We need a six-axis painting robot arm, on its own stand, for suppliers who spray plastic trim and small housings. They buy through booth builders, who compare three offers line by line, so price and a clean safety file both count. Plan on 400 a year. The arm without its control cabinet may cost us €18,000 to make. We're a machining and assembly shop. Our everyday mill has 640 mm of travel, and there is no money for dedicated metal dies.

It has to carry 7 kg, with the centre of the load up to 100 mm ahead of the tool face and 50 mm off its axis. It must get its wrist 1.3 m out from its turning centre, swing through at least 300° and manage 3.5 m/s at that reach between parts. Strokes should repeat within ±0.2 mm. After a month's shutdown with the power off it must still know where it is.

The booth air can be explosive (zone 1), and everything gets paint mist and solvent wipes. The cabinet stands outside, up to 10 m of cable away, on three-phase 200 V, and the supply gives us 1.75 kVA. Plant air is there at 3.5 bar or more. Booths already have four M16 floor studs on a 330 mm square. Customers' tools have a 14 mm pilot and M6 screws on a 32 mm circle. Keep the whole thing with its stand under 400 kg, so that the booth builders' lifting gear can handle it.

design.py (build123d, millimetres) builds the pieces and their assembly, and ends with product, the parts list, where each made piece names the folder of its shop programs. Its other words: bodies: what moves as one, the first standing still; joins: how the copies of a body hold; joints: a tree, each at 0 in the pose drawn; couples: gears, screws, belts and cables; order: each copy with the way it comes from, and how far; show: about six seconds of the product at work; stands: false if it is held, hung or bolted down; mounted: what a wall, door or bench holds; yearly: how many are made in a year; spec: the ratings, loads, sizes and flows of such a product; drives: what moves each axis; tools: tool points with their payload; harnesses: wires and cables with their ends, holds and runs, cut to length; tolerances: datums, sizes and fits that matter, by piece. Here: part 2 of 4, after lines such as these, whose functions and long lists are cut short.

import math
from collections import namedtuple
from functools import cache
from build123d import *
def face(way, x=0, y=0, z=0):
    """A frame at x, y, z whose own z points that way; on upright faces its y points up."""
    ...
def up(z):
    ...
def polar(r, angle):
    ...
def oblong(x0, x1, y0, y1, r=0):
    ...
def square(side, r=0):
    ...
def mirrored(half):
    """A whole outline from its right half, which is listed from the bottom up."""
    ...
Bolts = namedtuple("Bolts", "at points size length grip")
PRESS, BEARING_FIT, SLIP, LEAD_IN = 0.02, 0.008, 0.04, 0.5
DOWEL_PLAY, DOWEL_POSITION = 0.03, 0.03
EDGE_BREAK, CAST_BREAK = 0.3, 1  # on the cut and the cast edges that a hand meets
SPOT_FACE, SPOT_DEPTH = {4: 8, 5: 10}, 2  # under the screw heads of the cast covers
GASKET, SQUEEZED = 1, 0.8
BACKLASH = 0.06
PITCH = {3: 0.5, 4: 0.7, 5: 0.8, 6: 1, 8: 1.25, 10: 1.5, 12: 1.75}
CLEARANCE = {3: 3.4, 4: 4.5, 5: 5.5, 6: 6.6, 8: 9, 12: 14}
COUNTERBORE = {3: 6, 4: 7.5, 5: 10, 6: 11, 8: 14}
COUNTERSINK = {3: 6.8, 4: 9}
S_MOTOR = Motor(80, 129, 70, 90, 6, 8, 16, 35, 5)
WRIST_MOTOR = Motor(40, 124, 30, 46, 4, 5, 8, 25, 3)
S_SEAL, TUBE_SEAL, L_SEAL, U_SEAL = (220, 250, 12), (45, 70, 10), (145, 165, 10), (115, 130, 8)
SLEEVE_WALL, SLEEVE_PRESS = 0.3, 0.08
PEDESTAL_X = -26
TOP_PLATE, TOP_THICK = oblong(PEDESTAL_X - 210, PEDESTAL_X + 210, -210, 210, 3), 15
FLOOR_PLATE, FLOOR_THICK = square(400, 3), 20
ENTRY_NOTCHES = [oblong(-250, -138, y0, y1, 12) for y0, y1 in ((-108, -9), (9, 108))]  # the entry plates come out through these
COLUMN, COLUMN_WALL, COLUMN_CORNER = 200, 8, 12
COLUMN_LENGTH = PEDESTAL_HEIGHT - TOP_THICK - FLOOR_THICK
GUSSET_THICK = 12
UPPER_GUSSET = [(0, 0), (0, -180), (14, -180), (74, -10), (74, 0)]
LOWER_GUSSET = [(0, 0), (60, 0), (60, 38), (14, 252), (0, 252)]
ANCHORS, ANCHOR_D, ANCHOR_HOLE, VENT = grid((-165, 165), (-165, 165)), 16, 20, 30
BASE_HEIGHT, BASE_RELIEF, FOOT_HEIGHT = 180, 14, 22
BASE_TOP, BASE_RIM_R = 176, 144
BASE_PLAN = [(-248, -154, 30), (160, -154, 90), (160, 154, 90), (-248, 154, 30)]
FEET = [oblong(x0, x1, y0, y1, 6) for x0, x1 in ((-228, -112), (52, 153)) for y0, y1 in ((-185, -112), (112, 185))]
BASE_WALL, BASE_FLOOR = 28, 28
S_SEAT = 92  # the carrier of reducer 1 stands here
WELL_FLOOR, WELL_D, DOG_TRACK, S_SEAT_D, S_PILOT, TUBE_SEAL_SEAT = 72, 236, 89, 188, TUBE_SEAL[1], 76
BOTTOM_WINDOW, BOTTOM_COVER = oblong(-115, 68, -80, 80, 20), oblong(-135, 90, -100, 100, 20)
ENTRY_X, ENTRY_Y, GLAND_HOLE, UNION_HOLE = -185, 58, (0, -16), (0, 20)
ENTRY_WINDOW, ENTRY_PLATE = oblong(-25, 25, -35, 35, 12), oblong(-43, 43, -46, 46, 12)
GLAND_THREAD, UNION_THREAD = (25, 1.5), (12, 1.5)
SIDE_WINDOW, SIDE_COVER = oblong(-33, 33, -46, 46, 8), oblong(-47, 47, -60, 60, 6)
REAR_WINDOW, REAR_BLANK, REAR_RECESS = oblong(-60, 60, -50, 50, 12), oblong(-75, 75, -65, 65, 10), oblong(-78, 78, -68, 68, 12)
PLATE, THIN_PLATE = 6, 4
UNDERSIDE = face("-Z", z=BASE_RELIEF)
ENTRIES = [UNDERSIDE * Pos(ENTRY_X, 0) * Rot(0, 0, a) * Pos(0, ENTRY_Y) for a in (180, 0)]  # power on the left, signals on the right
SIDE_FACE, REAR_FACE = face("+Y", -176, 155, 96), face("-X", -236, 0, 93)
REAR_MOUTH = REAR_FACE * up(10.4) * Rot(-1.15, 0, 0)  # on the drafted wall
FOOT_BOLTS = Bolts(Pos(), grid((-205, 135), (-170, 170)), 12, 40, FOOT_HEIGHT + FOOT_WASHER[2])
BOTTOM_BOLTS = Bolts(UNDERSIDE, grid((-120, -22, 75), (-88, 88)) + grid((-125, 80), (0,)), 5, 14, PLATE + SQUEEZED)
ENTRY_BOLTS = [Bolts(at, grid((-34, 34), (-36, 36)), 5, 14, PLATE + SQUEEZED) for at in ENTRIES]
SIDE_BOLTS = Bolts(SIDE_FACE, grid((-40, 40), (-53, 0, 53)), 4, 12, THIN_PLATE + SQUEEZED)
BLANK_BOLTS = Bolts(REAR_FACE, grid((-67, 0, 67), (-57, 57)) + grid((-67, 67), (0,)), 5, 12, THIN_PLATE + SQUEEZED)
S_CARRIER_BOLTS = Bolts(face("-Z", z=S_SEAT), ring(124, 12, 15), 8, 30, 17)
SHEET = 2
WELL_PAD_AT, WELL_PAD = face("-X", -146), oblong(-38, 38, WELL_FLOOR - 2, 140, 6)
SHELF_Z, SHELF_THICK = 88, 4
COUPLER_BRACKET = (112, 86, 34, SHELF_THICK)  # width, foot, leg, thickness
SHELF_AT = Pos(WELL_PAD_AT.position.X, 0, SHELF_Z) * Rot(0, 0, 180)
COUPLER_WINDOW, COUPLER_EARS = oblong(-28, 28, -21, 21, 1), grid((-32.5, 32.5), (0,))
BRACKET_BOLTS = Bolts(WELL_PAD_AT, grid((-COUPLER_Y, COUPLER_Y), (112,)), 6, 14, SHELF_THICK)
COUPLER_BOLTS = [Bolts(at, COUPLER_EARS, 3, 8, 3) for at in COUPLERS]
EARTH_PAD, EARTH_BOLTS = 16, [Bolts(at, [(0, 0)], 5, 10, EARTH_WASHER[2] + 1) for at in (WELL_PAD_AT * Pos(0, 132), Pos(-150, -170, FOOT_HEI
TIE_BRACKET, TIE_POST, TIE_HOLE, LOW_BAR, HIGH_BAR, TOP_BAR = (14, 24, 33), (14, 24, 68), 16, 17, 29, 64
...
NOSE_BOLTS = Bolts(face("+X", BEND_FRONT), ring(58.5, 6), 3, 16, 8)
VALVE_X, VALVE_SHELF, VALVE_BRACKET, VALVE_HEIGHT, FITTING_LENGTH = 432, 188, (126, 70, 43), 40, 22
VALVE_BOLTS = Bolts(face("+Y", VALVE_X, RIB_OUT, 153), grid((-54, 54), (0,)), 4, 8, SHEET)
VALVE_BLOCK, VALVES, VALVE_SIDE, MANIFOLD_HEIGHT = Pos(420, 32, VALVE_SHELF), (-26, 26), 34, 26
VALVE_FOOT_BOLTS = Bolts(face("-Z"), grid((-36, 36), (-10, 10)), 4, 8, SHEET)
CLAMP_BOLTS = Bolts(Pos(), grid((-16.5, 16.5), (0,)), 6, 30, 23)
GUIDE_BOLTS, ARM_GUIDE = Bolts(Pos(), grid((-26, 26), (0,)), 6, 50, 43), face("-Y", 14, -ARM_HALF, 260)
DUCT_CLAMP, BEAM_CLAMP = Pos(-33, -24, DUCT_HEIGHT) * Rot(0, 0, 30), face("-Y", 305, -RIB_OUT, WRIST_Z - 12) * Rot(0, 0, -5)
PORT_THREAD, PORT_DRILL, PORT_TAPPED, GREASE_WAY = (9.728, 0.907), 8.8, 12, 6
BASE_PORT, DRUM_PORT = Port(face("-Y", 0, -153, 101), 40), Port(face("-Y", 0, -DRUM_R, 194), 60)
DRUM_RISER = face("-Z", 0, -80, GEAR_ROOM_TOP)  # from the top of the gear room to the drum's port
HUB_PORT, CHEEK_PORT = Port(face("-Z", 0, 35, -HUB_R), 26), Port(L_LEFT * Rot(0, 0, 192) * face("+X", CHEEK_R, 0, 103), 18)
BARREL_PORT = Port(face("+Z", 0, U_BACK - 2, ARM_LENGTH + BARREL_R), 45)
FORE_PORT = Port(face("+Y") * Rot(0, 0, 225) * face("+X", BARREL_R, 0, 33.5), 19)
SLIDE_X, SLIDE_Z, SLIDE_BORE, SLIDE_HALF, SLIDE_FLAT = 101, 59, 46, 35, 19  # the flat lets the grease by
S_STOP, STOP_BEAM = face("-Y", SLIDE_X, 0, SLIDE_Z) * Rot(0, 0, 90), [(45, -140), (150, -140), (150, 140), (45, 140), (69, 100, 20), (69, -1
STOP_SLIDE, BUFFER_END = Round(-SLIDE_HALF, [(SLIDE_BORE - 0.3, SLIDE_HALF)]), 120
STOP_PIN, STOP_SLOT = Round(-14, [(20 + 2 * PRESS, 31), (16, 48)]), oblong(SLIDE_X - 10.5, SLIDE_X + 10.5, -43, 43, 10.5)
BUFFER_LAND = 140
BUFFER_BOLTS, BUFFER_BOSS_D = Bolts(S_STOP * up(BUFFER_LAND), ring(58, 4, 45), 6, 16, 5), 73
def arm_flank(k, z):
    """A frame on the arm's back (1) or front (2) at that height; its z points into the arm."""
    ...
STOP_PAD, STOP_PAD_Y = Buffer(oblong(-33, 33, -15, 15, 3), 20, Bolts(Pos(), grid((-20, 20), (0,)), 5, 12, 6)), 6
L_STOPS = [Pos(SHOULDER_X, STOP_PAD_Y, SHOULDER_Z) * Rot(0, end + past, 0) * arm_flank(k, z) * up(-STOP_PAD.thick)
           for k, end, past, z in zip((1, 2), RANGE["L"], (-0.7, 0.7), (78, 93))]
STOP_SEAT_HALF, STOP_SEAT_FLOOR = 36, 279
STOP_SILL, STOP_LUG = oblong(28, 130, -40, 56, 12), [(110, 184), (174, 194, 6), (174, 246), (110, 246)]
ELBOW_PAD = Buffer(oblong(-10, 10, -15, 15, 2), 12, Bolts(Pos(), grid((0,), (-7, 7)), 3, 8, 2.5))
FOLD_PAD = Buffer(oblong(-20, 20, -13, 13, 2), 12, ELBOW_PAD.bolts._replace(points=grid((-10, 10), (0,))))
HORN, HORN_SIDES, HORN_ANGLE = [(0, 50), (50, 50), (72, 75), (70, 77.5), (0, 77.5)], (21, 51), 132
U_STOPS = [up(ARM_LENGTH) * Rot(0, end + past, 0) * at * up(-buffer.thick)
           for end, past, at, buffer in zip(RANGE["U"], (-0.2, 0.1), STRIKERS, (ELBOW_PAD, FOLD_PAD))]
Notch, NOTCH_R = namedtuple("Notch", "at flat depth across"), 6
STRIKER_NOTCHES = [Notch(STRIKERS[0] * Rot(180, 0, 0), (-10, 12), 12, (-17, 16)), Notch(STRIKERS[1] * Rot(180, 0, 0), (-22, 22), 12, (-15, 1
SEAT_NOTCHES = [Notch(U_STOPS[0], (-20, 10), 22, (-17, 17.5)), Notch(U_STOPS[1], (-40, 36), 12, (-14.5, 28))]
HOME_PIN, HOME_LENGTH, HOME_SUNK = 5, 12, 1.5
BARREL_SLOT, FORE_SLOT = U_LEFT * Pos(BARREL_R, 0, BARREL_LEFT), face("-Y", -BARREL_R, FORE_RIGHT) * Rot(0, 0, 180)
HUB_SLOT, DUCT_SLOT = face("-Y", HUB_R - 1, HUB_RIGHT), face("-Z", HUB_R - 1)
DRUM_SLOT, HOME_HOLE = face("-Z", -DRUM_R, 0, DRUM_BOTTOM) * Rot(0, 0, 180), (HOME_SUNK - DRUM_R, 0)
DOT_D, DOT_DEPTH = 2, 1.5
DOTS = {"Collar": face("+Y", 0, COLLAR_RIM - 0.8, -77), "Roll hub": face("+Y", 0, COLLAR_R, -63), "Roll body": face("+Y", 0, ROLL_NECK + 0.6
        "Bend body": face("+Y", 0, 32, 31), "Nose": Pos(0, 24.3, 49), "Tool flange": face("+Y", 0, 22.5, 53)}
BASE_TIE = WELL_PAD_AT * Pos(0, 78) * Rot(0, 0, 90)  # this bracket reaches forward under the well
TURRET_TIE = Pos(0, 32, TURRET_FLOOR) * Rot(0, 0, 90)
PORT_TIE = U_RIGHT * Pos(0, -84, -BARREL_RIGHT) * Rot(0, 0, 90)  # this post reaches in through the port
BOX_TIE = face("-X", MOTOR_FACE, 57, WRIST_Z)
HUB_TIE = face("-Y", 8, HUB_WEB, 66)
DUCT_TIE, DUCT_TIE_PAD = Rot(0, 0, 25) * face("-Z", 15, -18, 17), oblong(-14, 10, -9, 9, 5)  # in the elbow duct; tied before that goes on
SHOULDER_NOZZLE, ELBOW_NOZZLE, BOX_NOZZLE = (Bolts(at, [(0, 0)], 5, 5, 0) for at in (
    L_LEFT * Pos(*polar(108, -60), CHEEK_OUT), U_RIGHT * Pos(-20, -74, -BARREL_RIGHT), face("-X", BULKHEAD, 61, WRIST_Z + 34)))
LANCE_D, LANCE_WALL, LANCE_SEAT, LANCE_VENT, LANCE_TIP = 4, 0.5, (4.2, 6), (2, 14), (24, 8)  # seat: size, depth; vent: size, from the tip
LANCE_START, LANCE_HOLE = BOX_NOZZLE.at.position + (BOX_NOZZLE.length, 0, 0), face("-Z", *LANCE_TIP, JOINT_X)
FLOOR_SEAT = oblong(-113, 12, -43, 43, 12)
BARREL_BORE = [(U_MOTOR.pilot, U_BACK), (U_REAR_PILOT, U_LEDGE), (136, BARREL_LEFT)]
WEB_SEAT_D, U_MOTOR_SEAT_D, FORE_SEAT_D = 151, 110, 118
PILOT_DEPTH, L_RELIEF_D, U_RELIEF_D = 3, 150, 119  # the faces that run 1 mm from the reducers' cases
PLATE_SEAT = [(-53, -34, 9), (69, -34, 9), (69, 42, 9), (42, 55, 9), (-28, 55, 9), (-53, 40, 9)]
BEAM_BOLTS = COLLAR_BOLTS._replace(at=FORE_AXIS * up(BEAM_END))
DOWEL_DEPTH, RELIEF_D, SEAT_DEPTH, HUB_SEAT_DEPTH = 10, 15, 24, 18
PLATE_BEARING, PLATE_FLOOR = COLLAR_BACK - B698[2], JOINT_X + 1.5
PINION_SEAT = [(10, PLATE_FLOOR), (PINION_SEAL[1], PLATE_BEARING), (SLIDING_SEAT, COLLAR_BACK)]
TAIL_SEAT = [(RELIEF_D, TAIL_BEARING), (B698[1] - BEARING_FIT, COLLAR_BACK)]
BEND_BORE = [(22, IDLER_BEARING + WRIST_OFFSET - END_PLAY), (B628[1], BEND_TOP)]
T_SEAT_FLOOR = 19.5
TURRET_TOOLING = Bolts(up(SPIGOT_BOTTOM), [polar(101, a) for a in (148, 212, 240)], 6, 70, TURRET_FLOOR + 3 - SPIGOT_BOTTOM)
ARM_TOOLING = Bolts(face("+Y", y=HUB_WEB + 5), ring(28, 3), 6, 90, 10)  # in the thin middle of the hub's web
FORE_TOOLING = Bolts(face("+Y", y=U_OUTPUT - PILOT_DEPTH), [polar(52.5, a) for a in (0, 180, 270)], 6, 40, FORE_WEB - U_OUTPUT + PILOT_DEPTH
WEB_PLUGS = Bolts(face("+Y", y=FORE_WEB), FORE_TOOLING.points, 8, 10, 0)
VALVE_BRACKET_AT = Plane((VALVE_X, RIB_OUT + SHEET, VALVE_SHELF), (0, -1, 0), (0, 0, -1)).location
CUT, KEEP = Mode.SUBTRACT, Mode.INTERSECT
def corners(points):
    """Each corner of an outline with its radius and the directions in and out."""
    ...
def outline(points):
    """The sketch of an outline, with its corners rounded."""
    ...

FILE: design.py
def inset(points, by):
    """The outline moved inward."""
    moved = []
    for here, r, come, go in corners(points):
        spot = here + Vector(-come.Y - go.Y, come.X + go.X) * (by / (1 + come.dot(go)))
        moved.append((spot.X, spot.Y, r and max(r - math.copysign(1, come.cross(go).Z) * by, 1)))
    return moved


def lofted(at, rows):
    """A ruled solid through rows (z, outline)."""
    return Solid.make_loft([at * up(z) * outline(points).outer_wire() for z, points in rows], ruled=True)


def pad(at, points, z0, z1, mode=Mode.ADD):
    extrude(at * up(z0) * outline(points), z1 - z0, dir=Plane(at).z_dir, mode=mode)


def tapered(at, points, levels, mode=Mode.ADD, blend=0):
    """An outline drawn through levels (z, inset): draft and chamfers; blend rounds the edges of the last two levels."""
    solid = lofted(Pos(), [(z, inset(points, by)) for z, by in levels])
    if blend:
        rims = [e for e in solid.edges() if any(all(abs(v.Z - z) < 1e-4 for v in e.vertices()) for z, _ in levels[-2:])]
        solid = solid.fillet(blend, rims)
    add(at * solid, mode=mode)


def spun(at, profile, mode=Mode.ADD):
    """A profile (r, z, radius) revolved about the frame's z; its seam lies toward -y."""
    revolve(at * Rot(0, 0, -90) * Rot(90, 0, 0) * outline(profile), Axis(at.position, Plane(at).z_dir), mode=mode)


def rods(at, points, d, z0, z1, mode=Mode.ADD):
    add([at * Pos(x, y, z0) * Solid.make_cylinder(d / 2, z1 - z0) for x, y in points], mode=mode)


def rod(at, d, z0, z1, mode=Mode.ADD):
    rods(at, [(0, 0)], d, z0, z1, mode)


def contour(start, steps, inside=False):
    """The (r, z) points along the steps of a round piece, with a lead-in on every edge that stands out."""
    way = -1 if inside else 1
    points, z0 = [], start
    for k, (d, z1) in enumerate(steps):
        before, after = (way * (d - steps[n][0]) / 2 if 0 <= n < len(steps) else 9 for n in (k - 1, k + 1))
        first, last = (min(LEAD_IN, (z1 - z0) / 2) if d and rise > LEAD_IN else 0 for rise in (before, after))
        points += [(d / 2 - way * first, z0)] * bool(first) + [(d / 2, z0 + first), (d / 2, z1 - last)] + [(d / 2 - way * last, z1)] * bool(last)
        z0 = z1
    return points


def ends(piece):
    return piece.start, piece.outside[-1][1]


def turned(piece, at=Pos()):
    bore = contour(piece.start, piece.inside or [(0, piece.outside[-1][1])], inside=True)
    spun(at, contour(piece.start, piece.outside) + bore[::-1])


def bored(at, start, steps):
    """A stepped bore with lead-ins, from its floor at start out to its mouth."""
    wall = contour(start, steps, inside=True)
    spun(at, [(0, start), (steps[0][0] / 2, start), *wall[2:], (0, steps[-1][1])], CUT)


def tap_depths(bolts):
    """How deep the thread and its drilled hole go."""
    thread = math.ceil(bolts.length - bolts.grip + 1.5 * PITCH[bolts.size])
    return thread, thread + 2 * PITCH[bolts.size]


def tapped(bolts, through=0):
    r, core = bolts.size / 2, (bolts.size - PITCH[bolts.size]) / 2
    thread, hole = tap_depths(bolts)
    profile = [(0, -through), (r, -through)] if through else [(0, -hole - 0.36 * core), (core, -hole), (core, -thread), (r, -thread)]
    tool = Solid.revolve(Rot(90, 0, 0) * outline(profile + [(r, 0), (0, 0)]), 360, Axis.Z)
    add([bolts.at * Pos(x, y) * tool for x, y in bolts.points], mode=CUT)


def cleared(bolts, counterbore=0):
    rods(bolts.at, bolts.points, CLEARANCE[bolts.size], 0, bolts.grip, CUT)
    if counterbore:
        rods(bolts.at, bolts.points, COUNTERBORE[bolts.size], bolts.grip, bolts.grip + counterbore, CUT)


def drilled(at, d, depth):
    """A blind hole into the face on which the frame lies; it ends in the drill's point."""
    spun(at, [(0, -depth - 0.3 * d), (d / 2, -depth), (d / 2, 1), (0, 1)], CUT)


def grease_ports(*ports):
    for at, depth in ports:
        drilled(at, PORT_DRILL, depth)
        rod(at, PORT_THREAD[0], -PORT_TAPPED, 1, CUT)


def homing_slot(at):
    r = HOME_PIN / 2
    pad(at, oblong(-HOME_SUNK - r, 10, -r, r, r), -HOME_LENGTH, 0, CUT)


def homing_dot(name):
    drilled(DOTS[name], DOT_D, DOT_DEPTH)


def seen_from(frame, bolts):
    """The same joint in the coordinates of a piece that stands at frame."""
    return bolts._replace(at=frame.inverse() * bolts.at)


def on(frame, *joints):
    return [bolts._replace(at=frame * bolts.at) for bolts in joints]


def on_cover(bolts):
    return bolts._replace(at=up(-SQUEEZED))


def head_seat(bolts):
    """Where the heads bear, in the cover's coordinates."""
    return up(bolts.grip - SQUEEZED)


def tie_bolt(at):
    return Bolts(at, [(0, 0)], 5, 8, SHEET)


def fluted(flutes, width, z0, z1):
    """Drafted recesses (x, y, direction) that open outward: room for screw heads, or their bosses in a cover's hollow."""
    slot = [(-width / 2, -width / 2, width / 2 - 0.5), (18, -width / 2 - 2), (18, width / 2 + 2), (-width / 2, width / 2, width / 2 - 0.5)]
    tool = lofted(Pos(), [(z0, slot), (z1, inset(slot, (z0 - z1) / 55))])
    add([Pos(x, y) * Rot(0, 0, a) * tool for x, y, a in flutes], mode=CUT)


def keyseat(d, key, z):
    pad(key_place(d, key, z), key_outline(key), 0, key.width, CUT)


def key_place(d, key, z):
    return face("+X", d / 2 - key.depth, 0, z)


def key_outline(key):
    return oblong(-key.width / 2, key.width / 2, -key.length / 2, key.length / 2, key.width / 2)


def keyway_top(d, width):
    return d / 2 + {2: 1, 3: 1.4, 4: 1.8, 5: 2.3, 6: 2.8}[width]  # DIN 6885


def keyway(d, width, z0, z1):
    pad(Pos(), oblong(0, keyway_top(d, width), -width / 2, width / 2), z0, z1, CUT)


def cross_hole(z):
    rod(face("+X", z=z), PIN_D, -12, 12, CUT)


def set_screw_hole(z):
    rod(face("-X", z=z), HUB_SCREW[0], 0, 18, CUT)


def toothed(gear):
    """Cuts involute teeth of 20 degrees into a blank; one tooth points along x."""
    pitch = gear.module * gear.teeth / 2
    base, root, tip = pitch * math.cos(math.radians(20)), pitch - 1.25 * gear.module, pitch + gear.module + 0.1

    def involute(r):
        angle = math.acos(min(1, base / r))
        return math.tan(angle) - angle

    def flank(r, side):
        tooth = (math.pi * gear.module / 2 - BACKLASH) / (2 * pitch) + involute(pitch) - involute(r)
        return Vector(*polar(r, side * (180 / gear.teeth - math.degrees(tooth))), gear.start)

    foot = max(base, root)
    edges = [Edge.make_three_point_arc(flank(foot, s), flank((foot + tip) / 2, s), flank(tip, s)) for s in (1, -1)]
    edges += [Edge.make_line(flank(root, s), flank(foot, s)) for s in (1, -1) if foot > root]
    edges += [Edge.make_line(flank(r, 1), flank(r, -1)) for r in (root, tip)]
    gap = Solid.extrude(Face(Wire(edges)), (0, 0, gear.end - gear.start))
    add([Rot(0, 0, (k + 0.5) * 360 / gear.teeth) * gap for k in range(gear.teeth)], mode=CUT)


def notched(notch):
    (x0, x1), (y0, y1) = notch.flat, notch.across
    pad(notch.at * face("-Y"), oblong(x0 - NOTCH_R, x1 + NOTCH_R, 0, notch.depth, NOTCH_R), -y1, -y0, CUT)


def broken_rims(part):
    """Breaks the outline of a plate on both sides."""
    chamfer([edge for side in part.faces().filter_by(Plane.XY) for edge in side.outer_wire().edges()], EDGE_BREAK)


def angle_bracket(width, foot, leg, thick=SHEET):
    """Sheet, bent on a radius of its thickness: the foot runs along +x, the leg stands at x = 0."""
    section = [(0, 0, 2 * thick), (foot, 0), (foot, thick), (thick, thick, thick), (thick, leg), (0, leg)]
    pad(face("-Y"), section, -width / 2, width / 2)


def flat_gasket(rim, window, bolts):
    with BuildPart() as part:
        pad(Pos(), rim, 0, GASKET)
        pad(Pos(), window, 0, GASKET, CUT)
        cleared(on_cover(bolts))
    return part.part


def rim_gasket(cover):
    with BuildPart() as part:
        extrude(cover.faces().filter_by(Plane.XY).sort_by(Axis.Z)[0], GASKET, dir=(0, 0, 1))
    return part.part


def disc(d, x=0, y=0):
    return oblong(x - d / 2, x + d / 2, y - d / 2, y + d / 2, d / 2)


# ======== Castings: each is its skin, less its hollow, less what is machined

def earth_pad(bolts, height):
    spun(bolts.at, [(0, -height), (EARTH_PAD / 2 + height / 6, -height), (EARTH_PAD / 2, 0), (0, 0)])


@cache
def base_skin():
    with BuildPart() as part:
        tapered(Pos(), BASE_PLAN, [(BASE_RELIEF, 0), (BASE_HEIGHT - 16, 3), (BASE_TOP, 13.5)], blend=5)
        spun(Pos(), [(0, BASE_HEIGHT - 14), (BASE_RIM_R + 0.5, BASE_HEIGHT - 14), (BASE_RIM_R, BASE_HEIGHT), (0, BASE_HEIGHT)])
        rod(S_STOP, BUFFER_BOSS_D - 1, 100, BUFFER_LAND)
        for foot in FEET:
            tapered(Pos(), foot, [(0, 0.4), (BASE_RELIEF, 0), (FOOT_HEIGHT, 0.3)])
        pad(SIDE_FACE, SIDE_COVER, -20, 0)
        earth_pad(EARTH_BOLTS[1], 3)
    return part.part


@cache
def base_hollow():
    with BuildPart() as part:
        tapered(Pos(), inset(BASE_PLAN, BASE_WALL), [(BASE_FLOOR, 4), (BASE_FLOOR + 4, 0), (BASE_HEIGHT - BASE_WALL - 6, 2), (BASE_HEIGHT - BASE_WALL, 8)])
        spun(Pos(), [(0, WELL_FLOOR), (122, WELL_FLOOR, 12), (140, DOG_TRACK, 12), (140, BASE_HEIGHT), (0, BASE_HEIGHT)], CUT)
        pad(WELL_PAD_AT, WELL_PAD, -30, 0, CUT)
        pad(Pos(), STOP_BEAM, BASE_FLOOR, BASE_HEIGHT, CUT)
        spun(Pos(), [(0, WELL_FLOOR - 1), (S_PILOT / 2 - 3, WELL_FLOOR - 1), (S_PILOT / 2 - 3, S_SEAT + 3), (84, S_SEAT + 3), (88, DOG_TRACK),
                     (WELL_D / 2, DOG_TRACK, 4), (WELL_D / 2, BASE_HEIGHT + 5), (0, BASE_HEIGHT + 5)])
        pad(UNDERSIDE, BOTTOM_WINDOW, -20, 5)
        for at in ENTRIES:
            pad(at, ENTRY_WINDOW, -20, 5)
        pad(SIDE_FACE, SIDE_WINDOW, -36, 5)
        tapered(REAR_MOUTH, REAR_RECESS, [(-2 * CAST_BREAK, CAST_BREAK), (CAST_BREAK, -2 * CAST_BREAK)])
    return part.part


def make_base():
    with BuildPart() as part:
        add(base_skin())
        add(base_hollow(), mode=CUT)
        bored(Pos(), BASE_HEIGHT - S_SEAL[2] - 1, [(S_SEAL[1], BASE_HEIGHT)])
        rod(Pos(), S_SEAT_D, S_SEAT, S_SEAT + 5, CUT)
        bored(Pos(), TUBE_SEAL_SEAT, [(S_PILOT, S_SEAT)])
        pad(REAR_FACE, REAR_RECESS, 0, 15, CUT)
        pad(REAR_FACE, REAR_WINDOW, -20, 0, CUT)
        grease_ports(BASE_PORT)
        rod(S_STOP, BUFFER_BOSS_D, BUFFER_LAND, BUFFER_LAND + 20, CUT)
        bored(S_STOP, -BUFFER_END, [(SLIDE_BORE, BUFFER_LAND)])
        pad(Pos(), STOP_SLOT, SLIDE_Z + SLIDE_FLAT, S_SEAT, CUT)
        rods(up(BASE_HEIGHT), [HOME_HOLE], HOME_PIN, -DOWEL_DEPTH, 0, CUT)
        cleared(FOOT_BOLTS)
        cleared(S_CARRIER_BOLTS, 4)
        for bolts in (BOTTOM_BOLTS, *ENTRY_BOLTS, SIDE_BOLTS, BLANK_BOLTS, *EARTH_BOLTS, BRACKET_BOLTS, BUFFER_BOLTS, tie_bolt(BASE_TIE)):
            tapped(bolts)
    return part.part


@cache
def turret_skin():
    with BuildPart() as lug:
        pad(face("-Y"), STOP_LUG, -CHEEK_IN - 1, STOP_SEAT_HALF - STOP_PAD_Y)
        pad(L_STOPS[1], square(140), 0, 60, CUT)
    with BuildPart() as seat:
        tapered(Pos(0, STOP_PAD_Y), oblong(0, 120, -STOP_SEAT_HALF, STOP_SEAT_HALF), [(STOP_SEAT_FLOOR, 0), (DECK - 7, -0.5), (DECK + 1, -14)])
        pad(L_STOPS[0], oblong(-70, CHEEK_IN - STOP_PAD_Y, -70, 70), 0, 60, KEEP)
    with BuildPart() as part:
        spun(Pos(), [(0, DRUM_BOTTOM), (DRUM_R, DRUM_BOTTOM), (DRUM_R - 3, LEDGE_TOP - 16, 5), (DRUM_R - 19, LEDGE_TOP, 5), (0, LEDGE_TOP)])
        pad(face("+X"), [(-150, DECK), (85, DECK), (86, LEDGE_TOP + 1), (-150, LEDGE_TOP + 1)], -150, 150, CUT)
        rod(L_LEFT, 2 * SADDLE_R, -150, CHEEK_IN, CUT)
        pad(face("-Y"), [(NOTCH_X, NOTCH_Z, 12), (150, NOTCH_Z), (150, DECK + 5), (NOTCH_X - 1.5, DECK + 5)], -NOTCH_Y, 150, CUT)
        pad(face("-Y"), CHEEK_WEB, -CHEEK_OUT, -CHEEK_IN)
        pad(face("-Y"), CHEEK_RIB, -CHEEK_OUT, -86)
        spun(L_LEFT, [(0, CHEEK_IN), (CHEEK_R, CHEEK_IN, 3), (CHEEK_R, CHEEK_OUT), (0, CHEEK_OUT)])
        pad(L_LEFT, DOME_SKIRT, 90, CHEEK_OUT)
        pad(Pos(), oblong(FLAT_X, 150, CHEEK_OUT, 150), DRUM_BOTTOM, LEDGE_TOP + 1, CUT)
        spun(EYEBOLTS[1], [(0, -55), (16, -55), (14, 0, 2), (0, 0)])
        rod(Pos(), S_SEAL[0], SPIGOT_BOTTOM, DRUM_BOTTOM)
        add(lug.part)
        add(seat.part, mode=CUT)
    return part.part


@cache
def turret_hollow():
    with BuildPart() as window:
        pad(Pos(), DECK_WINDOW, DECK - 30, DECK + 5)
        rod(Pos(), 240, DECK - 30, DECK + 5, KEEP)
    with BuildPart() as part:
        spun(Pos(), [(0, TURRET_FLOOR + 3), (120, TURRET_FLOOR + 3, 4), (120, DECK - 14), (0, DECK - 14)])
        rod(L_LEFT, 2 * SADDLE_R + 14, -150, 150, CUT)
        pad(face("-Y"), oblong(NOTCH_X - 14, 150, NOTCH_Z - 14, DECK + 20, 14), -NOTCH_Y - 20, 150, CUT)
        pad(Pos(), oblong(FLAT_X - 14, 150, CHEEK_OUT - CHEEK_WALL, 150, 8), DRUM_BOTTOM, DECK, CUT)
        pad(face("-Y"), CHEEK_POCKET, CHEEK_WALL - CHEEK_OUT, -CHEEK_IN - CHEEK_WALL)
        tapered(Pos(), STOP_SILL, [(STOP_SEAT_FLOOR - 11, 10), (STOP_SEAT_FLOOR - 1, 0), (DECK, 0)], CUT)
        add(window.part)
        spun(Pos(), [(0, SPIGOT_BOTTOM - 5), (88, SPIGOT_BOTTOM - 5), (88, GEAR_ROOM_TOP, 3), (0, GEAR_ROOM_TOP)])
        spun(L_LEFT, [(0, CHEEK_IN - 5), (69, CHEEK_IN - 5), (69, L_LEDGE + 3), (84, L_LEDGE + 3), (84, CHEEK_OUT + 5), (0, CHEEK_OUT + 5)])
    return part.part


def eyebolt_hole(at):
    return Bolts(at, [(0, 0)], *EYEBOLT_THREAD, 0)


def make_turret():
    with BuildPart() as part:
        add(turret_skin())
        chamfer(part.edges().filter_by(GeomType.CIRCLE).sort_by(Axis.Z)[0], LEAD_IN)
        add(turret_hollow(), mode=CUT)
        bored(S_CASE_BOLTS.at, -11, [(S_CASE_D, 0)])
        rod(S_MOTOR_AT, 38, -40, 0, CUT)
        bored(S_MOTOR_AT, -4, [(S_MOTOR.pilot, 0)])
        pad(Pos(), FLOOR_SEAT, TURRET_FLOOR, TURRET_FLOOR + 8, CUT)
        rod(Pos(), TUBE_SEAT_D, GEAR_ROOM_TOP, TUBE_SHOULDER, CUT)
        rod(Pos(), TUBE_RECESS_D, TUBE_SHOULDER, TURRET_FLOOR + 3, CUT)
        bored(L_LEFT, CHEEK_IN, CHEEK_BORE)
        rods(L_LEFT, [DOME_PORT], DOME_PORT_D, CHEEK_OUT - 30, CHEEK_OUT, CUT)
        rods(DUCT_BOLTS.at, [DUCT_PORT], DUCT_PORT_D, -22, 0, CUT)
        rods(DUCT_BOLTS.at, DUCT_DOWELS, FOOT_DOWEL - PRESS, -FOOT_DOWEL_DEPTH, 0, CUT)
        grease_ports(DRUM_PORT, CHEEK_PORT)
        drilled(DRUM_RISER, GREASE_WAY, DRUM_PORT.at.position.Z - GEAR_ROOM_TOP)
        homing_slot(DRUM_SLOT)
        for bolts in (S_CASE_BOLTS, S_MOTOR_BOLTS, TOP_BOLTS, DOME_BOLTS, DUCT_BOLTS, SHOULDER_NOZZLE, *DRUM_MOUNTS, *map(eyebolt_hole, EYEBOLTS)):
            tapped(bolts)
        for at in L_STOPS:
            tapped(*on(at, STOP_PAD.bolts))
        tapped(L_CASE_BOLTS, L_LEDGE - CHEEK_IN)
        tapped(tie_bolt(TURRET_TIE))
        cleared(TURRET_TOOLING)
    return part.part


def top_cover_body(wall):
    """The stepped cover of the turret, or with a wall the room inside it."""
    z0, rim = -5 * bool(wall), COVER_R - wall
    with BuildPart() as step:
        tapered(Pos(), inset(COVER_STEP, wall), [(z0, 0), (COVER_LOW - 8 - wall / 2, 0.8), (COVER_LOW - wall, 8 - wall / 2)])
        spun(Pos(), [(0, z0), (rim, z0), (rim - 1 + z0 / 34, COVER_LOW - 8 - wall / 2), (rim - 9 + wall / 2, COVER_LOW - wall + 1), (0, COVER_LOW - wall + 1)], KEEP)
    with BuildPart() as part:
        tapered(Pos(), inset(COVER_PLAN, wall), [(z0, 0), (COVER_HIGH - 8 - wall / 2, 1.2), (COVER_HIGH - wall, 8 - wall / 2)])
        spun(Pos(), [(0, z0), (rim - 0.4, z0), (rim - 2.2, COVER_HIGH - 8 - wall / 2), (rim - 10 + wall / 2, COVER_HIGH - wall + 1), (0, COVER_HIGH - wall + 1)], KEEP)
        add(step.part)
        # Of the two shoulders beside the trough, the narrow right one is solid.
        add(lofted(up(-wall), [(z, oblong(rear, 60, -half - 2 * wall, half + wall)) for z, rear, half in COVER_TROUGH]), mode=CUT)
    return part.part


@cache
def turret_cover_skin():
    with BuildPart() as part:
        add(top_cover_body(0))
        fluted(TOP_FLUTES, 11, COVER_BOSS, COVER_HIGH + 1)
    return part.part


@cache
def turret_cover_hollow():
    with BuildPart() as part:
        add(top_cover_body(COVER_WALL))
        fluted(TOP_FLUTES, 20, -6, COVER_HIGH)
    return part.part


def dome_body(r, barrel, height, skirt, skirt_height, wall):
    """A motor dome with the skirt that covers its leads, or with a wall the room inside it."""
    z0, shoulder = -5 * bool(wall), r - wall - barrel / 50
    crest = 0.62 * shoulder
    with BuildPart() as part:
        spun(Pos(), [(0, z0), (r - wall, z0), (shoulder, barrel - wall / 3, 8), (crest, height - wall, 1.0 * shoulder), (0, height - wall)])
        tapered(Pos(), inset(skirt, wall), [(z0, 0), (skirt_height - 12 - wall / 2, 1.4), (skirt_height - wall, 12 - wall)])
    return part.part

@cache
def shoulder_dome_skin():
    with BuildPart() as part:
        add(dome_body(CHEEK_R, DOME_BARREL, DOME_HEIGHT, DOME_SKIRT, DOME_SKIRT_HEIGHT, 0))
        fluted(DOME_FLUTES, 11, DOME_BOSS, DOME_HEIGHT)
    return part.part


@cache
def shoulder_dome_hollow():
    with BuildPart() as part:
        add(dome_body(CHEEK_R, DOME_BARREL, DOME_HEIGHT, DOME_SKIRT, DOME_SKIRT_HEIGHT, COVER_WALL))
        fluted(DOME_FLUTES, 20, -6, DOME_HEIGHT)
    return part.part


@cache
def elbow_dome_skin():
    with BuildPart() as part:
        add(dome_body(BARREL_R - 1, ELBOW_DOME_BARREL, ELBOW_DOME_HEIGHT, ELBOW_SKIRT, ELBOW_SKIRT_HEIGHT, 0))
        fluted(ELBOW_FLUTES, 13, DOME_BOSS, ELBOW_DOME_HEIGHT)
    return part.part


@cache
def elbow_dome_hollow():
    with BuildPart() as part:
        add(dome_body(BARREL_R - 1, ELBOW_DOME_BARREL, ELBOW_DOME_HEIGHT, ELBOW_SKIRT, ELBOW_SKIRT_HEIGHT, COVER_WALL))
        fluted(ELBOW_FLUTES, 24, -6, ELBOW_DOME_HEIGHT)
    return part.part


@cache
def rear_cover_skin():
    with BuildPart() as part:
        tapered(Pos(), REAR_SECTION, [(0, 0), (REAR_HEIGHT - 5, 1.7), (REAR_HEIGHT - 1.5, 3.2), (REAR_HEIGHT, 6.7)])
        pad(Rot(0, -90, 0), REAR_BEVEL, -100, 100, CUT)
        fluted(REAR_FLUTES, 10, COVER_BOSS, REAR_HEIGHT + 1)
    return part.part


@cache
def rear_cover_hollow():
    with BuildPart() as part:
        tapered(Pos(), inset(REAR_SECTION, REAR_WALL), [(-5, 0), (REAR_HEIGHT - 7, 1.8), (REAR_HEIGHT - 5, 3.8)])
        pad(Rot(0, -90, 0), inset(REAR_BEVEL, -REAR_WALL), -100, 100, CUT)
        fluted(REAR_FLUTES, 18, -6, REAR_HEIGHT)
    return part.part


def cover(skin, hollow, bolts):
    with BuildPart() as part:
        add(skin)
        add(hollow, mode=CUT)
        cleared(on_cover(bolts))
        rods(head_seat(bolts), bolts.points, SPOT_FACE[bolts.size], 0, SPOT_DEPTH, CUT)
    return part.part


@cache
def make_turret_cover():
    return cover(turret_cover_skin(), turret_cover_hollow(), TOP_BOLTS)


@cache
def make_shoulder_dome():
    return cover(shoulder_dome_skin(), shoulder_dome_hollow(), DOME_BOLTS)


@cache
def make_elbow_dome():
    return cover(elbow_dome_skin(), elbow_dome_hollow(), ELBOW_BOLTS)


@cache
def make_rear_cover():
    return cover(rear_cover_skin(), rear_cover_hollow(), REAR_BOLTS)


def wear_sleeve(seal):
    """The hard, ground track of a lip seal on a duct: bore, outside, width."""
    return seal[0] - 2 * SLEEVE_WALL, seal[0], seal[2] + 4


def spigot_sizes(seal):
    bore, _, width = wear_sleeve(seal)
    return bore + SLEEVE_PRESS, -width - 1


def spigot(seal):
    d, end = spigot_sizes(seal)
    r = d / 2
    spun(Pos(), [(0, end), (r - LEAD_IN, end), (r, end + LEAD_IN), (r, 0), (0, 0)])


@cache
def shoulder_duct_skin():
    with BuildPart() as part:
        spun(Pos(), [(0, 0), (DUCT_R - 1, 0), (DUCT_R - 2, DUCT_HEIGHT - 12, 4), (DUCT_R - 13, DUCT_HEIGHT, 4), (0, DUCT_HEIGHT)])
        tapered(Pos(), DUCT_NECK, [(0, 0), (DUCT_HEIGHT - 16, 1), (DUCT_HEIGHT - 8, 8)])
        tapered(Pos(), DUCT_PAD, [(-DUCT_FOOT, 0.2), (0, 0)])
        spigot(L_SEAL)
    return part.part


@cache
def shoulder_duct_hollow():
    with BuildPart() as part:
        spun(Pos(), [(0, -20), (65, -20), (65, 8, 4), (89, 8, 4), (89, DUCT_FLOOR, 6), (0, DUCT_FLOOR)])
        toward_port = Rot(0, 0, math.degrees(math.atan2(DUCT_PORT[1], DUCT_PORT[0])))
        flared = mirrored([(48, 70), (18, 100, 20), (18, math.hypot(*DUCT_PORT) + 18, 17)])
        pad(toward_port * Rot(0, 0, -90), flared, 8, DUCT_FLOOR - 2)
    return part.part


def make_shoulder_duct():
    with BuildPart() as part:
        add(shoulder_duct_skin())
        add(shoulder_duct_hollow(), mode=CUT)
        rods(Pos(), [DUCT_PORT], DUCT_PORT_D, -DUCT_FOOT, 10, CUT)
        cleared(seen_from(DUCT_AT, DUCT_BOLTS), DUCT_HEIGHT)
        rods(up(-DUCT_FOOT), DUCT_DOWELS, FOOT_DOWEL + DOWEL_PLAY, 0, FOOT_DOWEL_DEPTH, CUT)
        homing_slot(DUCT_SLOT)
        tapped(*on(DUCT_CLAMP, CLAMP_BOLTS), DUCT_HEIGHT - DUCT_FLOOR)
    return part.part


@cache
def elbow_duct_skin():
    with BuildPart() as part:
        spun(Pos(), [(0, 0), (BARREL_R - 1, 0), (BARREL_R - 1.5, KEYHOLE_HEIGHT - 11), (BARREL_R - 11, KEYHOLE_HEIGHT), (0, KEYHOLE_HEIGHT)])
        tapered(Pos(), TAB, [(0, 0), (KEYHOLE_HEIGHT - 11, 0.5), (KEYHOLE_HEIGHT, 10)])
        tapered(Pos(), TAB_FOOT, [(-TAB_DEPTH, 0.7), (0, 0)])
        spigot(U_SEAL)
    return part.part


@cache
def elbow_duct_hollow():
    with BuildPart() as part:
        roof = KEYHOLE_HEIGHT - 5
        spun(Pos(), [(0, -18), (51, -18), (51, 5, 3), (66, 5, 3), (66, roof, 5), (0, roof)])
        pad(face("+X"), [(TAB_PORT[1] - 11.5, -14), (TAB_PORT[1] + 11.5, -14), (TAB_PORT[1] + 11.5, 5, 6), (-40, 5), (-40, roof), (TAB_PORT[1] - 11.5, roof, 14)],
            -TAB_CHANNEL / 2, TAB_CHANNEL / 2)
        # The channel's mouth flares, where the wires sweep from side to side.
        pad(Pos(), mirrored([(TAB_CHANNEL / 2, -95), (TAB_CHANNEL / 2, -76, 25), (44, -42)]), 5, roof)
        pad(DUCT_TIE, DUCT_TIE_PAD, -10, 0, CUT)
    return part.part


def make_elbow_duct():
    with BuildPart() as part:
        add(elbow_duct_skin())
        add(elbow_duct_hollow(), mode=CUT)
        pad(Pos(*TAB_PORT), TAB_OPENING, -TAB_DEPTH, -12, CUT)
        cleared(seen_from(KEYHOLE_AT, TAB_BOLTS), TAB_DEPTH + KEYHOLE_HEIGHT)
        rods(up(-TAB_DEPTH), TAB_DOWELS, FOOT_DOWEL + DOWEL_PLAY, 0, FOOT_DOWEL_DEPTH, CUT)
        drilled(TAB_RECESS, TAB_RECESS_D, TAB_RECESS_DEPTH)
        tapped(tie_bolt(DUCT_TIE))
    return part.part


def arm_section(back, front):
    side = [(-ARM_CHAMFER, -ARM_HALF, 10), (-1, ARM_CHAMFER - ARM_HALF, 10), (0, 0, 0), (-1, ARM_HALF - ARM_CHAMFER, 10), (-ARM_CHAMFER, ARM_HALF, 10)]
    return [(front + x, y, r) for x, y, r in side] + [(back - x, -y, r) for x, y, r in side]


def label_panel(low, high):
    """A shallow recess right across the arm's back; it keeps the back's draft."""
    half = (high - low) / 2
    rows = [(y, mirrored([(half + depth, -2), (half - 2, depth)])) for y in (-ARM_HALF, 0, ARM_HALF) for depth in [LABEL_DEPTH + abs(y) / 38]]
    add(lofted(arm_flank(1, low + half) * face("+X"), rows), mode=CUT)


def hub_blend():
    """The fillet round the arm's root; arm and hub are taken without their draft, so that it runs out just under their skin."""
    with BuildPart() as part:
        add(lofted(Pos(), [(z, inset([p for p in arm_section(back, front) if p[1]], 0.2)) for z, back, front in ARM_ROWS]))
        rod(face("+Y"), 2 * HUB_R - 2.6, HUB_RIGHT, -HUB_RIGHT)
        fillet(part.edges(Select.NEW), HUB_BLEND)
        rod(face("+Y"), 2 * HUB_R + 40, HUB_RIGHT + 0.5, ARM_HALF - 1, KEEP)
    return part.part


@cache
def lower_arm_skin():
    with BuildPart() as part:
        add(lofted(Pos(), [(z, arm_section(back, front)) for z, back, front in ARM_ROWS]))
        for low, high in LABEL_PANELS:
            label_panel(low, high)
        # The left half ends short of the elbow, where the forearm's hub swings.
        tapered(U_LEFT, SWING_CUT, [(BARREL_LEFT, 0), (ARM_HALF + 1, -1)], CUT)
        spun(U_LEFT, [(0, BARREL_LEFT), (BARREL_R + 3, BARREL_LEFT), (BARREL_R + 4, ARM_HALF + 1), (0, ARM_HALF + 1)], CUT)
        spun(face("+Y"), [(0, HUB_RIGHT), (HUB_R - 1.2, HUB_RIGHT), (HUB_R, 0), (HUB_R - 1, ARM_HALF), (0, ARM_HALF)])
        add(hub_blend())
        spun(U_LEFT, [(0, BARREL_RIGHT), (BARREL_R - 1.2, BARREL_RIGHT), (BARREL_R, 0), (BARREL_R - 0.3, BARREL_LEFT), (0, BARREL_LEFT)])
        tapered(U_RIGHT, ELBOW_SKIRT, [(30, -0.8), (-BARREL_RIGHT, 0)])
        tapered(U_LEFT, TAB_FOOT, [(30, 0), (TAB_FACE, 0.7)])
        spun(CAP_AT, [(0, -10), (CAP_D / 2 + 1, -10), (CAP_D / 2, 0), (0, 0)])
        tapered(CAP_AT, oblong(-16, 16, 0, 30), [(-10, 0), (-1, 0.5)])
    return part.part


@cache
def lower_arm_hollow():
    with BuildPart() as part:
        inner = ARM_HALF - ARM_WALL
        add(lofted(Pos(), [(z, oblong(back + ARM_WALL, front - ARM_WALL, -inner, inner, 14)) for z, back, front in ARM_ROWS]))
        pad(U_LEFT, [(-100, -166), (0, -96), (100, -96), (100, 90), (-100, 90)], 4, 60, CUT)
        # The wall is thicker under the elbow's two pads.
        pad(U_LEFT, [(-100, -186), (0, -100), (30, -100), (100, -140), (100, 90), (-100, 90)], BARREL_LEFT - 3, 60, CUT)
        pad(U_LEFT, oblong(-100, 100, -92, 90), -60, 60, CUT)
        rod(face("+Y"), 2 * HUB_R - 10, HUB_WEB - 3, 60, CUT)
        spun(face("+Y"), [(0, HUB_RIGHT - 5), (76, HUB_RIGHT - 5), (76, -46), (84, -38), (84, HUB_WEB - 3, 6), (0, HUB_WEB - 3)])
        spun(face("+Y"), [(0, L_OUTPUT + 3), (59, L_OUTPUT + 3), (59, L_OUTPUT + 6), (76, L_OUTPUT + 6), (77, ARM_HALF + 5), (0, ARM_HALF + 5)])
        rod(ARM_TOOLING.at, 50, -10, 0)
        rod(ARM_TOOLING.at, 50, ARM_TOOLING.grip, ARM_TOOLING.grip + 10)
        spun(U_LEFT, [(0, BARREL_RIGHT - 5), (62, BARREL_RIGHT - 5), (61, U_MOTOR_FACE - 3, 3), (32, U_MOTOR_FACE - 3), (32, U_BACK + 3), (52, U_BACK + 3),
                      (52, U_LEDGE + 3), (65, U_LEDGE + 3), (65, BARREL_LEFT + 5), (0, BARREL_LEFT + 5)])
        pad(U_RIGHT, ELBOW_PORT, 24, 5 - BARREL_RIGHT)
    return part.part


def make_lower_arm():
    with BuildPart() as part:
        add(lower_arm_skin())
        add(lower_arm_hollow(), mode=CUT)
        bored(face("+Y"), L_OUTPUT, [(L_PILOT, L_OUTPUT + PILOT_DEPTH)])
        rod(face("+Y"), L_RELIEF_D, L_OUTPUT + PILOT_DEPTH, ARM_HALF, CUT)
        bored(face("+Y"), ARM_HALF - L_SEAL[2] - 1, [(L_SEAL[1], ARM_HALF)])
        bored(face("-Y"), -HUB_RIGHT - L_SEAL[2], [(L_SEAL[1], -HUB_RIGHT)])
        rod(face("+Y"), WEB_SEAT_D, 0, HUB_WEB, CUT)
        bored(U_LEFT, U_MOTOR_FACE, BARREL_BORE)
        rod(U_MOTOR_AT, U_MOTOR_SEAT_D, 0, 5, CUT)
        pad(U_LEFT * Pos(*TAB_PORT), TAB_OPENING, 30, TAB_FACE, CUT)
        for notch in SEAT_NOTCHES:
            notched(notch)
        rod(CAP_AT, CAP_BORE, -24, 0, CUT)
        rods(TAB_BOLTS.at, TAB_DOWELS, FOOT_DOWEL - PRESS, -FOOT_DOWEL_DEPTH, 0, CUT)
        grease_ports(HUB_PORT, BARREL_PORT)
        homing_slot(HUB_SLOT)
        homing_slot(BARREL_SLOT)
        cleared(ARM_TOOLING)
        cleared(L_CARRIER_BOLTS, 10)
        for bolts in (U_CASE_BOLTS, ELBOW_BOLTS, TAB_BOLTS, CAP_BOLTS, ELBOW_NOZZLE, *ARM_MOUNTS, *on(ARM_GUIDE, GUIDE_BOLTS), tie_bolt(PORT_TIE)):
            tapped(bolts)
        for bolts in (tie_bolt(HUB_TIE), *on(U_STOPS[0], ELBOW_PAD.bolts), *on(U_STOPS[1], FOLD_PAD.bolts)):
            tapped(bolts)
        tapped(U_MOTOR_BOLTS, U_BACK - U_MOTOR_FACE)
    return part.part


def side_rib(side, rows):
    """The raised band on a flank of the beam, through rows (x, lower edge, upper edge, distance from the axis)."""
    add(lofted(FORE_AXIS, [(x, [(side * 30, low - 9), (side * out, low, 4), (side * out, high, 4), (side * 38, high + 16)]) for x, low, high, out in rows]))


@cache
def forearm_skin():
    with BuildPart() as part:
        pad(FORE_AXIS, BOX_SECTION, 0, 230)
        tapered(face("-Y"), BOX_SIDE, BOX_TAPER, KEEP)
        tapered(face("-Y"), WEB_SIDE, [(-FORE_LEFT, 6), (6 - FORE_LEFT, 1), (-FORE_RIGHT, -0.4)])
        spun(face("+Y"), [(0, FORE_RIGHT), (BARREL_R, FORE_RIGHT), (BARREL_R - 1.4, FORE_LEFT), (0, FORE_LEFT)])
        tapered(face("+Y"), HORN, [(HORN_SIDES[0], 0), (HORN_SIDES[1], 0.6)])
        add(lofted(FORE_AXIS, [(140, BEAM_ROOT), (BEAM_END - 110, BEAM_TIP), (BEAM_END - 16, JOINT_SECTION), (BEAM_END, JOINT_SECTION)]))
        side_rib(1, [(150, -35, 10, RIB_OUT), (BEAM_END, -25, -2, RIB_OUT)])
        side_rib(-1, [(150, -35, 10, RIB_OUT), (RIGHT_RIB_END, -28, 4, RIB_OUT), (RIGHT_RIB_END + 14, -26, 2, 43)])
        for x, y in VALVE_BOLTS.points:
            spun(VALVE_BOLTS.at * Pos(x, y), [(0, -18), (7.5, -18), (7, 0), (0, 0)])
    return part.part


@cache
def forearm_hollow():
    with BuildPart() as web:
        pad(face("-Y"), [(15, 10), (70, 10, 6), (158, 102), (15, 102)], 12 - FORE_LEFT, -FORE_RIGHT - 10)
        rod(face("+Y"), 2 * BARREL_R - 6, 0, FORE_WEB + 3, CUT)
    with BuildPart() as part:
        pad(FORE_AXIS, oblong(BOX_RIGHT + 12, FORE_LEFT - 12, -39, 55.5, 8), -5, 220)
        tapered(face("-Y"), inset(BOX_SIDE, 14), [(-100, 0), (46, 0), (76, 26)], KEEP)
        add(web.part)
        # Two ledges carry the motor plate.
        pad(FORE_AXIS, [(53, -30, 3), (90, -30), (90, 60), (24, 60), (24, 7, 3), (53, 7, 3)], BULKHEAD - 3, BULKHEAD + LEDGE_THICK, CUT)
        pad(FORE_AXIS, oblong(-70, -24, 7, 60, 3), BULKHEAD - 3, BULKHEAD + LEDGE_THICK, CUT)
        rods(REAR_AT, REAR_BOLTS.points, 15, -15, 6, CUT)
        for mounts in BOX_MOUNTS:
            for x, y in mounts.points:
                spun(mounts.at * Pos(x, y), MOUNT_BOSS, CUT)
        pad(FORE_AXIS, BEAM_BORE, 130, BEAM_END + 5)
        spun(face("+Y"), [(0, FORE_RIGHT - 5), (61, FORE_RIGHT - 5), (60.5, U_OUTPUT - 6), (44, U_OUTPUT - 6), (44, U_OUTPUT - 3), (20, U_OUTPUT - 3),
                          (20, FORE_WEB + 3), (61, FORE_WEB + 3, 2), (61, FORE_LEFT + 5), (0, FORE_LEFT + 5)])
    return part.part


def make_forearm():
    with BuildPart() as part:
        add(forearm_skin())
        add(forearm_hollow(), mode=CUT)
        rod(face("+Y"), U_RELIEF_D, FORE_RIGHT, U_OUTPUT - PILOT_DEPTH, CUT)
        bored(face("-Y"), -U_OUTPUT, [(U_PILOT, PILOT_DEPTH - U_OUTPUT)])
        bored(face("-Y"), -FORE_RIGHT - U_SEAL[2] - 1, [(U_SEAL[1], -FORE_RIGHT)])
        bored(face("+Y"), FORE_LEFT - U_SEAL[2] - 1, [(U_SEAL[1], FORE_LEFT)])
        rod(face("+Y"), FORE_SEAT_D, FORE_WEB, FORE_WEB + 5, CUT)
        pad(FORE_AXIS, PLATE_SEAT, 0, BULKHEAD, CUT)
        cleared(U_CARRIER_BOLTS)
        grease_ports(FORE_PORT)
        homing_slot(FORE_SLOT)
        for notch in STRIKER_NOTCHES:
            notched(notch)
        for bolts in (REAR_BOLTS, MOTOR_PLATE_BOLTS, BEAM_BOLTS, VALVE_BOLTS, BOX_NOZZLE, *BOX_MOUNTS, *on(BEAM_CLAMP, CLAMP_BOLTS)):
            tapped(bolts)
        rod(BOX_NOZZLE.at, LANCE_SEAT[0], -LEDGE_THICK, 0, CUT)
        rods(BEAM_BOLTS.at, DOWELS, DOWEL_D + DOWEL_PLAY, -DOWEL_DEPTH, 0, CUT)
        rods(FORE_TOOLING.at, FORE_TOOLING.points, WEB_PLUGS.size - PITCH[WEB_PLUGS.size], 0, FORE_TOOLING.grip, CUT)
        tapped(WEB_PLUGS, tap_depths(WEB_PLUGS)[0])
    return part.part


@cache
def collar_skin():
    with BuildPart() as part:
        pad(Pos(), JOINT_SECTION, COLLAR_BACK, COLLAR_FRONT)
        add(lofted(Pos(), [(z, [(38, -34), (out, -25, 4), (out, -2, 4), (38, 14)]) for z, out in ((COLLAR_BACK, RIB_OUT), (-104, RIB_OUT), (-94, 48))]))
        spun(Pos(), [(0, COLLAR_BACK), (70, COLLAR_BACK), (70, -104), (COLLAR_R, -82), (0, -82)], KEEP)
        spun(Pos(), [(0, -98), (COLLAR_RIM, -98, 2), (COLLAR_RIM - 1, COLLAR_FRONT - 5, 4), (COLLAR_R + 3, COLLAR_FRONT), (0, COLLAR_FRONT)])
    return part.part


@cache
def collar_hollow():
    with BuildPart() as part:
        for d, floor in ((GEAR_ROOM_D, COLLAR_BACK - 8), (UNIT_PILOT, COLLAR_BORE.start), (UNIT_D, R_LEDGE)):
            rod(Pos(), d - 6, floor + 3, COLLAR_FRONT + 5)
    return part.part


def make_collar():
    with BuildPart() as part:
        add(collar_skin())
        add(collar_hollow(), mode=CUT)
        rod(Pos(), GEAR_ROOM_D, COLLAR_BACK, COLLAR_BORE.start, CUT)
        rods(Pos(), SHAFTS.values(), PINION_ROOM_D, COLLAR_BACK, GEAR_ROOM_END, CUT)
        bored(Pos(), COLLAR_BORE.start, COLLAR_BORE.outside)
        for x, y in SHAFTS.values():
            bored(face("-Z", x, y), -SPRING_FLOOR, [(SLIDING_SEAT, -GEAR_ROOM_END)])
        rods(Pos(), DOWELS, DOWEL_D - PRESS, COLLAR_BACK, COLLAR_BACK + DOWEL_DEPTH, CUT)
        cleared(COLLAR_BOLTS, 60)
        cleared(R_CASE_BOLTS, 40)
        for at, depth in COLLAR_PORTS:
            rod(at, 6, -depth, 2, CUT)
        tapped(BEARING_PLATE_BOLTS)
        homing_dot("Collar")
    return part.part


@cache
def roll_body_skin():
    with BuildPart() as part:
        spun(face("+X"), [(0, ROLL_FACE), (COLLAR_R, ROLL_FACE), (ROLL_BALL, -12, 100), (ROLL_BALL, ROLL_BALL, ROLL_BALL - 1), (0, ROLL_BALL)])
        spun(Pos(), [(0, NECK_FACE), (ROLL_NECK, NECK_FACE), (ROLL_NECK + 6, -8), (0, -8)])
        tapered(ROLL_COVER_BOLTS.at, ROLL_COVER, [(-30, -1), (0, 0)])
        pad(ROLL_COVER_BOLTS.at, oblong(-60, 60, -60, 60), 0, 10, CUT)
    return part.part


@cache
def roll_body_hollow():
    with BuildPart() as part:
        spun(face("+X"), [(0, ROLL_FACE - 5), (27, ROLL_FACE - 5), (27, -36), (42, -22, 20), (42, 42, 41), (0, 42)])
        rod(Pos(), UNIT_PILOT - 8, NECK_FACE - 5, 0)
    return part.part


def make_roll_body():
    with BuildPart() as part:
        add(roll_body_skin())
        add(roll_body_hollow(), mode=CUT)
        bored(ROLL_BOLTS.at, -HUB_SEAT_DEPTH, [(UNIT_PILOT, 0)])
        bored(B_CASE_BOLTS.at, -SEAT_DEPTH, [(UNIT_PILOT, 0)])
        rod(ROLL_COVER_BOLTS.at, WRIST_WINDOW, -SEAT_DEPTH, 0, CUT)
        for bolts in (ROLL_BOLTS, B_CASE_BOLTS, ROLL_COVER_BOLTS):
            tapped(bolts)
        homing_dot("Roll body")
    return part.part


@cache
def bend_body_skin():
    with BuildPart() as part:
        spun(face("+X"), [(0, -BEND_BALL), (BEND_BALL, -BEND_BALL, BEND_BALL - 1), (BEND_BALL, 12, 60), (33, BEND_FRONT), (0, BEND_FRONT)])
        spun(Pos(), [(0, 0), (32, 0), (32, BEND_TOP), (0, BEND_TOP)])
        pad(BEND_COVER_BOLTS.at, BEND_COVER, BEND_PAD + 2, 0)
        pad(Pos(), oblong(-50, 50, -50, 50), BEND_PAD, BEND_TOP, KEEP)
    return part.part


@cache
def bend_body_hollow():
    with BuildPart() as part:
        rod(Pos(), WRIST_WINDOW - 5, BEND_PAD - 5, BEND_ROOM - 2.5)
        rod(Pos(), BEND_BORE[0][0] - 5, 0, BEND_TOP + 5)
        pad(face("+X"), oblong(-12, 12, 3 - T_PILOT / 2, BEND_ROOM - 2.5, 3), 0, T_SEAT_FLOOR + 4)
        rod(face("+X"), T_PILOT - 6, T_SEAT_FLOOR + 4, BEND_FRONT + 5)
    return part.part


def make_bend_body():
    with BuildPart() as part:
        add(bend_body_skin())
        rod(Pos(), WRIST_WINDOW, BEND_PAD, BEND_ROOM, CUT)
        bored(Pos(), 0, BEND_BORE)
        bored(face("+X"), T_SEAT_FLOOR, [(T_PILOT, BEND_FRONT)])
        cleared(BEND_BOLTS, BEND_TOP - BEND_ROOM)
        tapped(NOSE_BOLTS)
        tapped(BEND_COVER_BOLTS)
        homing_dot("Bend body")
    return part.part


# ======== Pedestal

def make_floor_plate():
    with BuildPart() as part:
        pad(Pos(), FLOOR_PLATE, 0, FLOOR_THICK)
        broken_rims(part)
        rods(Pos(), ANCHORS, ANCHOR_HOLE, 0, FLOOR_THICK, CUT)
    return part.part


def make_top_plate():
    with BuildPart() as part:
        pad(Pos(), TOP_PLATE, -TOP_THICK, 0)
        rods(Pos(), [(PEDESTAL_X, 0)], VENT, -TOP_THICK, 0, CUT)
        for notch in ENTRY_NOTCHES:
            pad(Pos(), notch, -TOP_THICK, 0, CUT)
        broken_rims(part)
        tapped(FOOT_BOLTS, TOP_THICK)
    return part.part


def make_column():
    section = square(COLUMN, COLUMN_CORNER)
    with BuildPart() as part:
        pad(Pos(), section, 0, COLUMN_LENGTH)
        pad(Pos(), inset(section, COLUMN_WALL), 0, COLUMN_LENGTH, CUT)
    return part.part


def make_upper_gusset():
    with BuildPart() as part:
        pad(Pos(), UPPER_GUSSET, 0, GUSSET_THICK)
    return part.part


def make_lower_gusset():
    with BuildPart() as part:
        pad(Pos(), LOWER_GUSSET, 0, GUSSET_THICK)
    return part.part


# ======== Plates, brackets and gaskets

def countersunk(bolts, top):
    r = COUNTERSINK[bolts.size] / 2  # ISO 10642
    for x, y in bolts.points:
        spun(Pos(x, y, top), [(0, -r), (r, 0), (0, 0)], CUT)


def make_bottom_cover():
    with BuildPart() as part:
        pad(Pos(), BOTTOM_COVER, 0, PLATE)
        cleared(on_cover(BOTTOM_BOLTS))
    return part.part


def make_entry_plate():
    with BuildPart() as part:
        pad(Pos(), ENTRY_PLATE, 0, PLATE)
        cleared(on_cover(ENTRY_BOLTS[0]))
        rods(Pos(), [GLAND_HOLE], GLAND_THREAD[0], 0, PLATE, CUT)
        rods(Pos(), [UNION_HOLE], UNION_THREAD[0], 0, PLATE, CUT)
    return part.part


def make_entry_blank():
    with BuildPart() as part:
        pad(Pos(), REAR_BLANK, 0, THIN_PLATE)
        cleared(on_cover(BLANK_BOLTS))
    return part.part

def make_side_cover():
    with BuildPart() as part:
        pad(Pos(), SIDE_COVER, 0, THIN_PLATE)
        cleared(on_cover(SIDE_BOLTS))
        countersunk(SIDE_BOLTS, THIN_PLATE)
        rods(Pos(), STANDOFFS, STANDOFF_HOLE, 0, STANDOFF_SEAT, CUT)
    return part.part


def make_roll_cover():
    with BuildPart() as part:
        pad(Pos(), ROLL_COVER, 0, ROLL_COVER_THICK)
        cleared(on_cover(ROLL_COVER_BOLTS))
        countersunk(ROLL_COVER_BOLTS, ROLL_COVER_THICK)
        tapped(WRIST_PLUG, ROLL_COVER_THICK)
    return part.part


def make_bend_cover():
    with BuildPart() as part:
        pad(Pos(), BEND_COVER, 0, BEND_COVER_THICK)
        cleared(on_cover(BEND_COVER_BOLTS))
        countersunk(BEND_COVER_BOLTS, BEND_COVER_THICK)
    return part.part


def make_motor_plate():
    with BuildPart() as part:
        pad(Pos(), MOTOR_PLATE, 0, MOTOR_PLATE_THICK)
        for x, y in SHAFTS.values():
            bored(Pos(x, y), 0, [(WRIST_MOTOR.pilot, MOTOR_PLATE_THICK)])
        cleared(seen_from(MOTOR_PLATE_AT, MOTOR_PLATE_BOLTS))
        for bolts in (*WRIST_MOTOR_BOLTS, tie_bolt(BOX_TIE)):
            tapped(seen_from(MOTOR_PLATE_AT, bolts), MOTOR_PLATE_THICK)
    return part.part


def make_bearing_plate():
    with BuildPart() as part:
        pad(Pos(), JOINT_SECTION, JOINT_X, COLLAR_BACK)
        for x, y in SHAFTS.values():
            bored(Pos(x, y), JOINT_X, PINION_SEAT)
        bored(Pos(), PLATE_FLOOR, TAIL_SEAT)
        drilled(LANCE_HOLE, *LANCE_SEAT)
        rods(Pos(), DOWELS, DOWEL_D + DOWEL_PLAY, JOINT_X, COLLAR_BACK, CUT)
        cleared(COLLAR_BOLTS)
        cleared(BEARING_PLATE_BOLTS)
    return part.part


def tie_angle(sizes, *bars):
    with BuildPart() as part:
        angle_bracket(*sizes)
        rods(Pos(), [(TIE_HOLE, 0)], CLEARANCE[5], 0, SHEET, CUT)
        for z in bars:
            pad(face("+X"), oblong(-3.5, 3.5, z - 8, z - 4, 1), 0, SHEET, CUT)
    return part.part


def make_tie_bracket():
    return tie_angle(TIE_BRACKET, LOW_BAR, HIGH_BAR)


def make_tie_post():
    return tie_angle(TIE_POST, LOW_BAR, TOP_BAR)


def make_clamp_ring():
    bore, outside, thick = CLAMP_RING
    with BuildPart() as part:
        rod(Pos(), outside, 0, thick)
        rod(Pos(), bore, 0, thick, CUT)
        cleared(U_CARRIER_BOLTS._replace(at=Pos()))
    return part.part


def make_coupler_bracket():
    with BuildPart() as part:
        angle_bracket(*COUPLER_BRACKET)
        cleared(seen_from(SHELF_AT, BRACKET_BOLTS))
        for bolts in on(SHELF_AT.inverse(), *COUPLER_BOLTS):
            pad(bolts.at, COUPLER_WINDOW, -SHELF_THICK, 0, CUT)
            tapped(bolts, SHELF_THICK)
    return part.part


def make_end_washer():
    return sleeve(*END_WASHER)


def make_valve_bracket():
    with BuildPart() as part:
        angle_bracket(*VALVE_BRACKET)
        for bolts in (VALVE_BOLTS, *on(VALVE_BLOCK, VALVE_FOOT_BOLTS)):
            cleared(seen_from(VALVE_BRACKET_AT, bolts))
    return part.part


def make_battery_board():
    with BuildPart() as part:
        pad(Pos(), BOARD, 0, BOARD_THICK)
        rods(Pos(), BOARD_HOLES, 3.2, 0, BOARD_THICK, CUT)
    return part.part


def make_bottom_gasket():
    return flat_gasket(BOTTOM_COVER, BOTTOM_WINDOW, BOTTOM_BOLTS)


def make_entry_gasket():
    return flat_gasket(ENTRY_PLATE, ENTRY_WINDOW, ENTRY_BOLTS[0])


def make_blank_gasket():
    return flat_gasket(REAR_BLANK, REAR_WINDOW, BLANK_BOLTS)
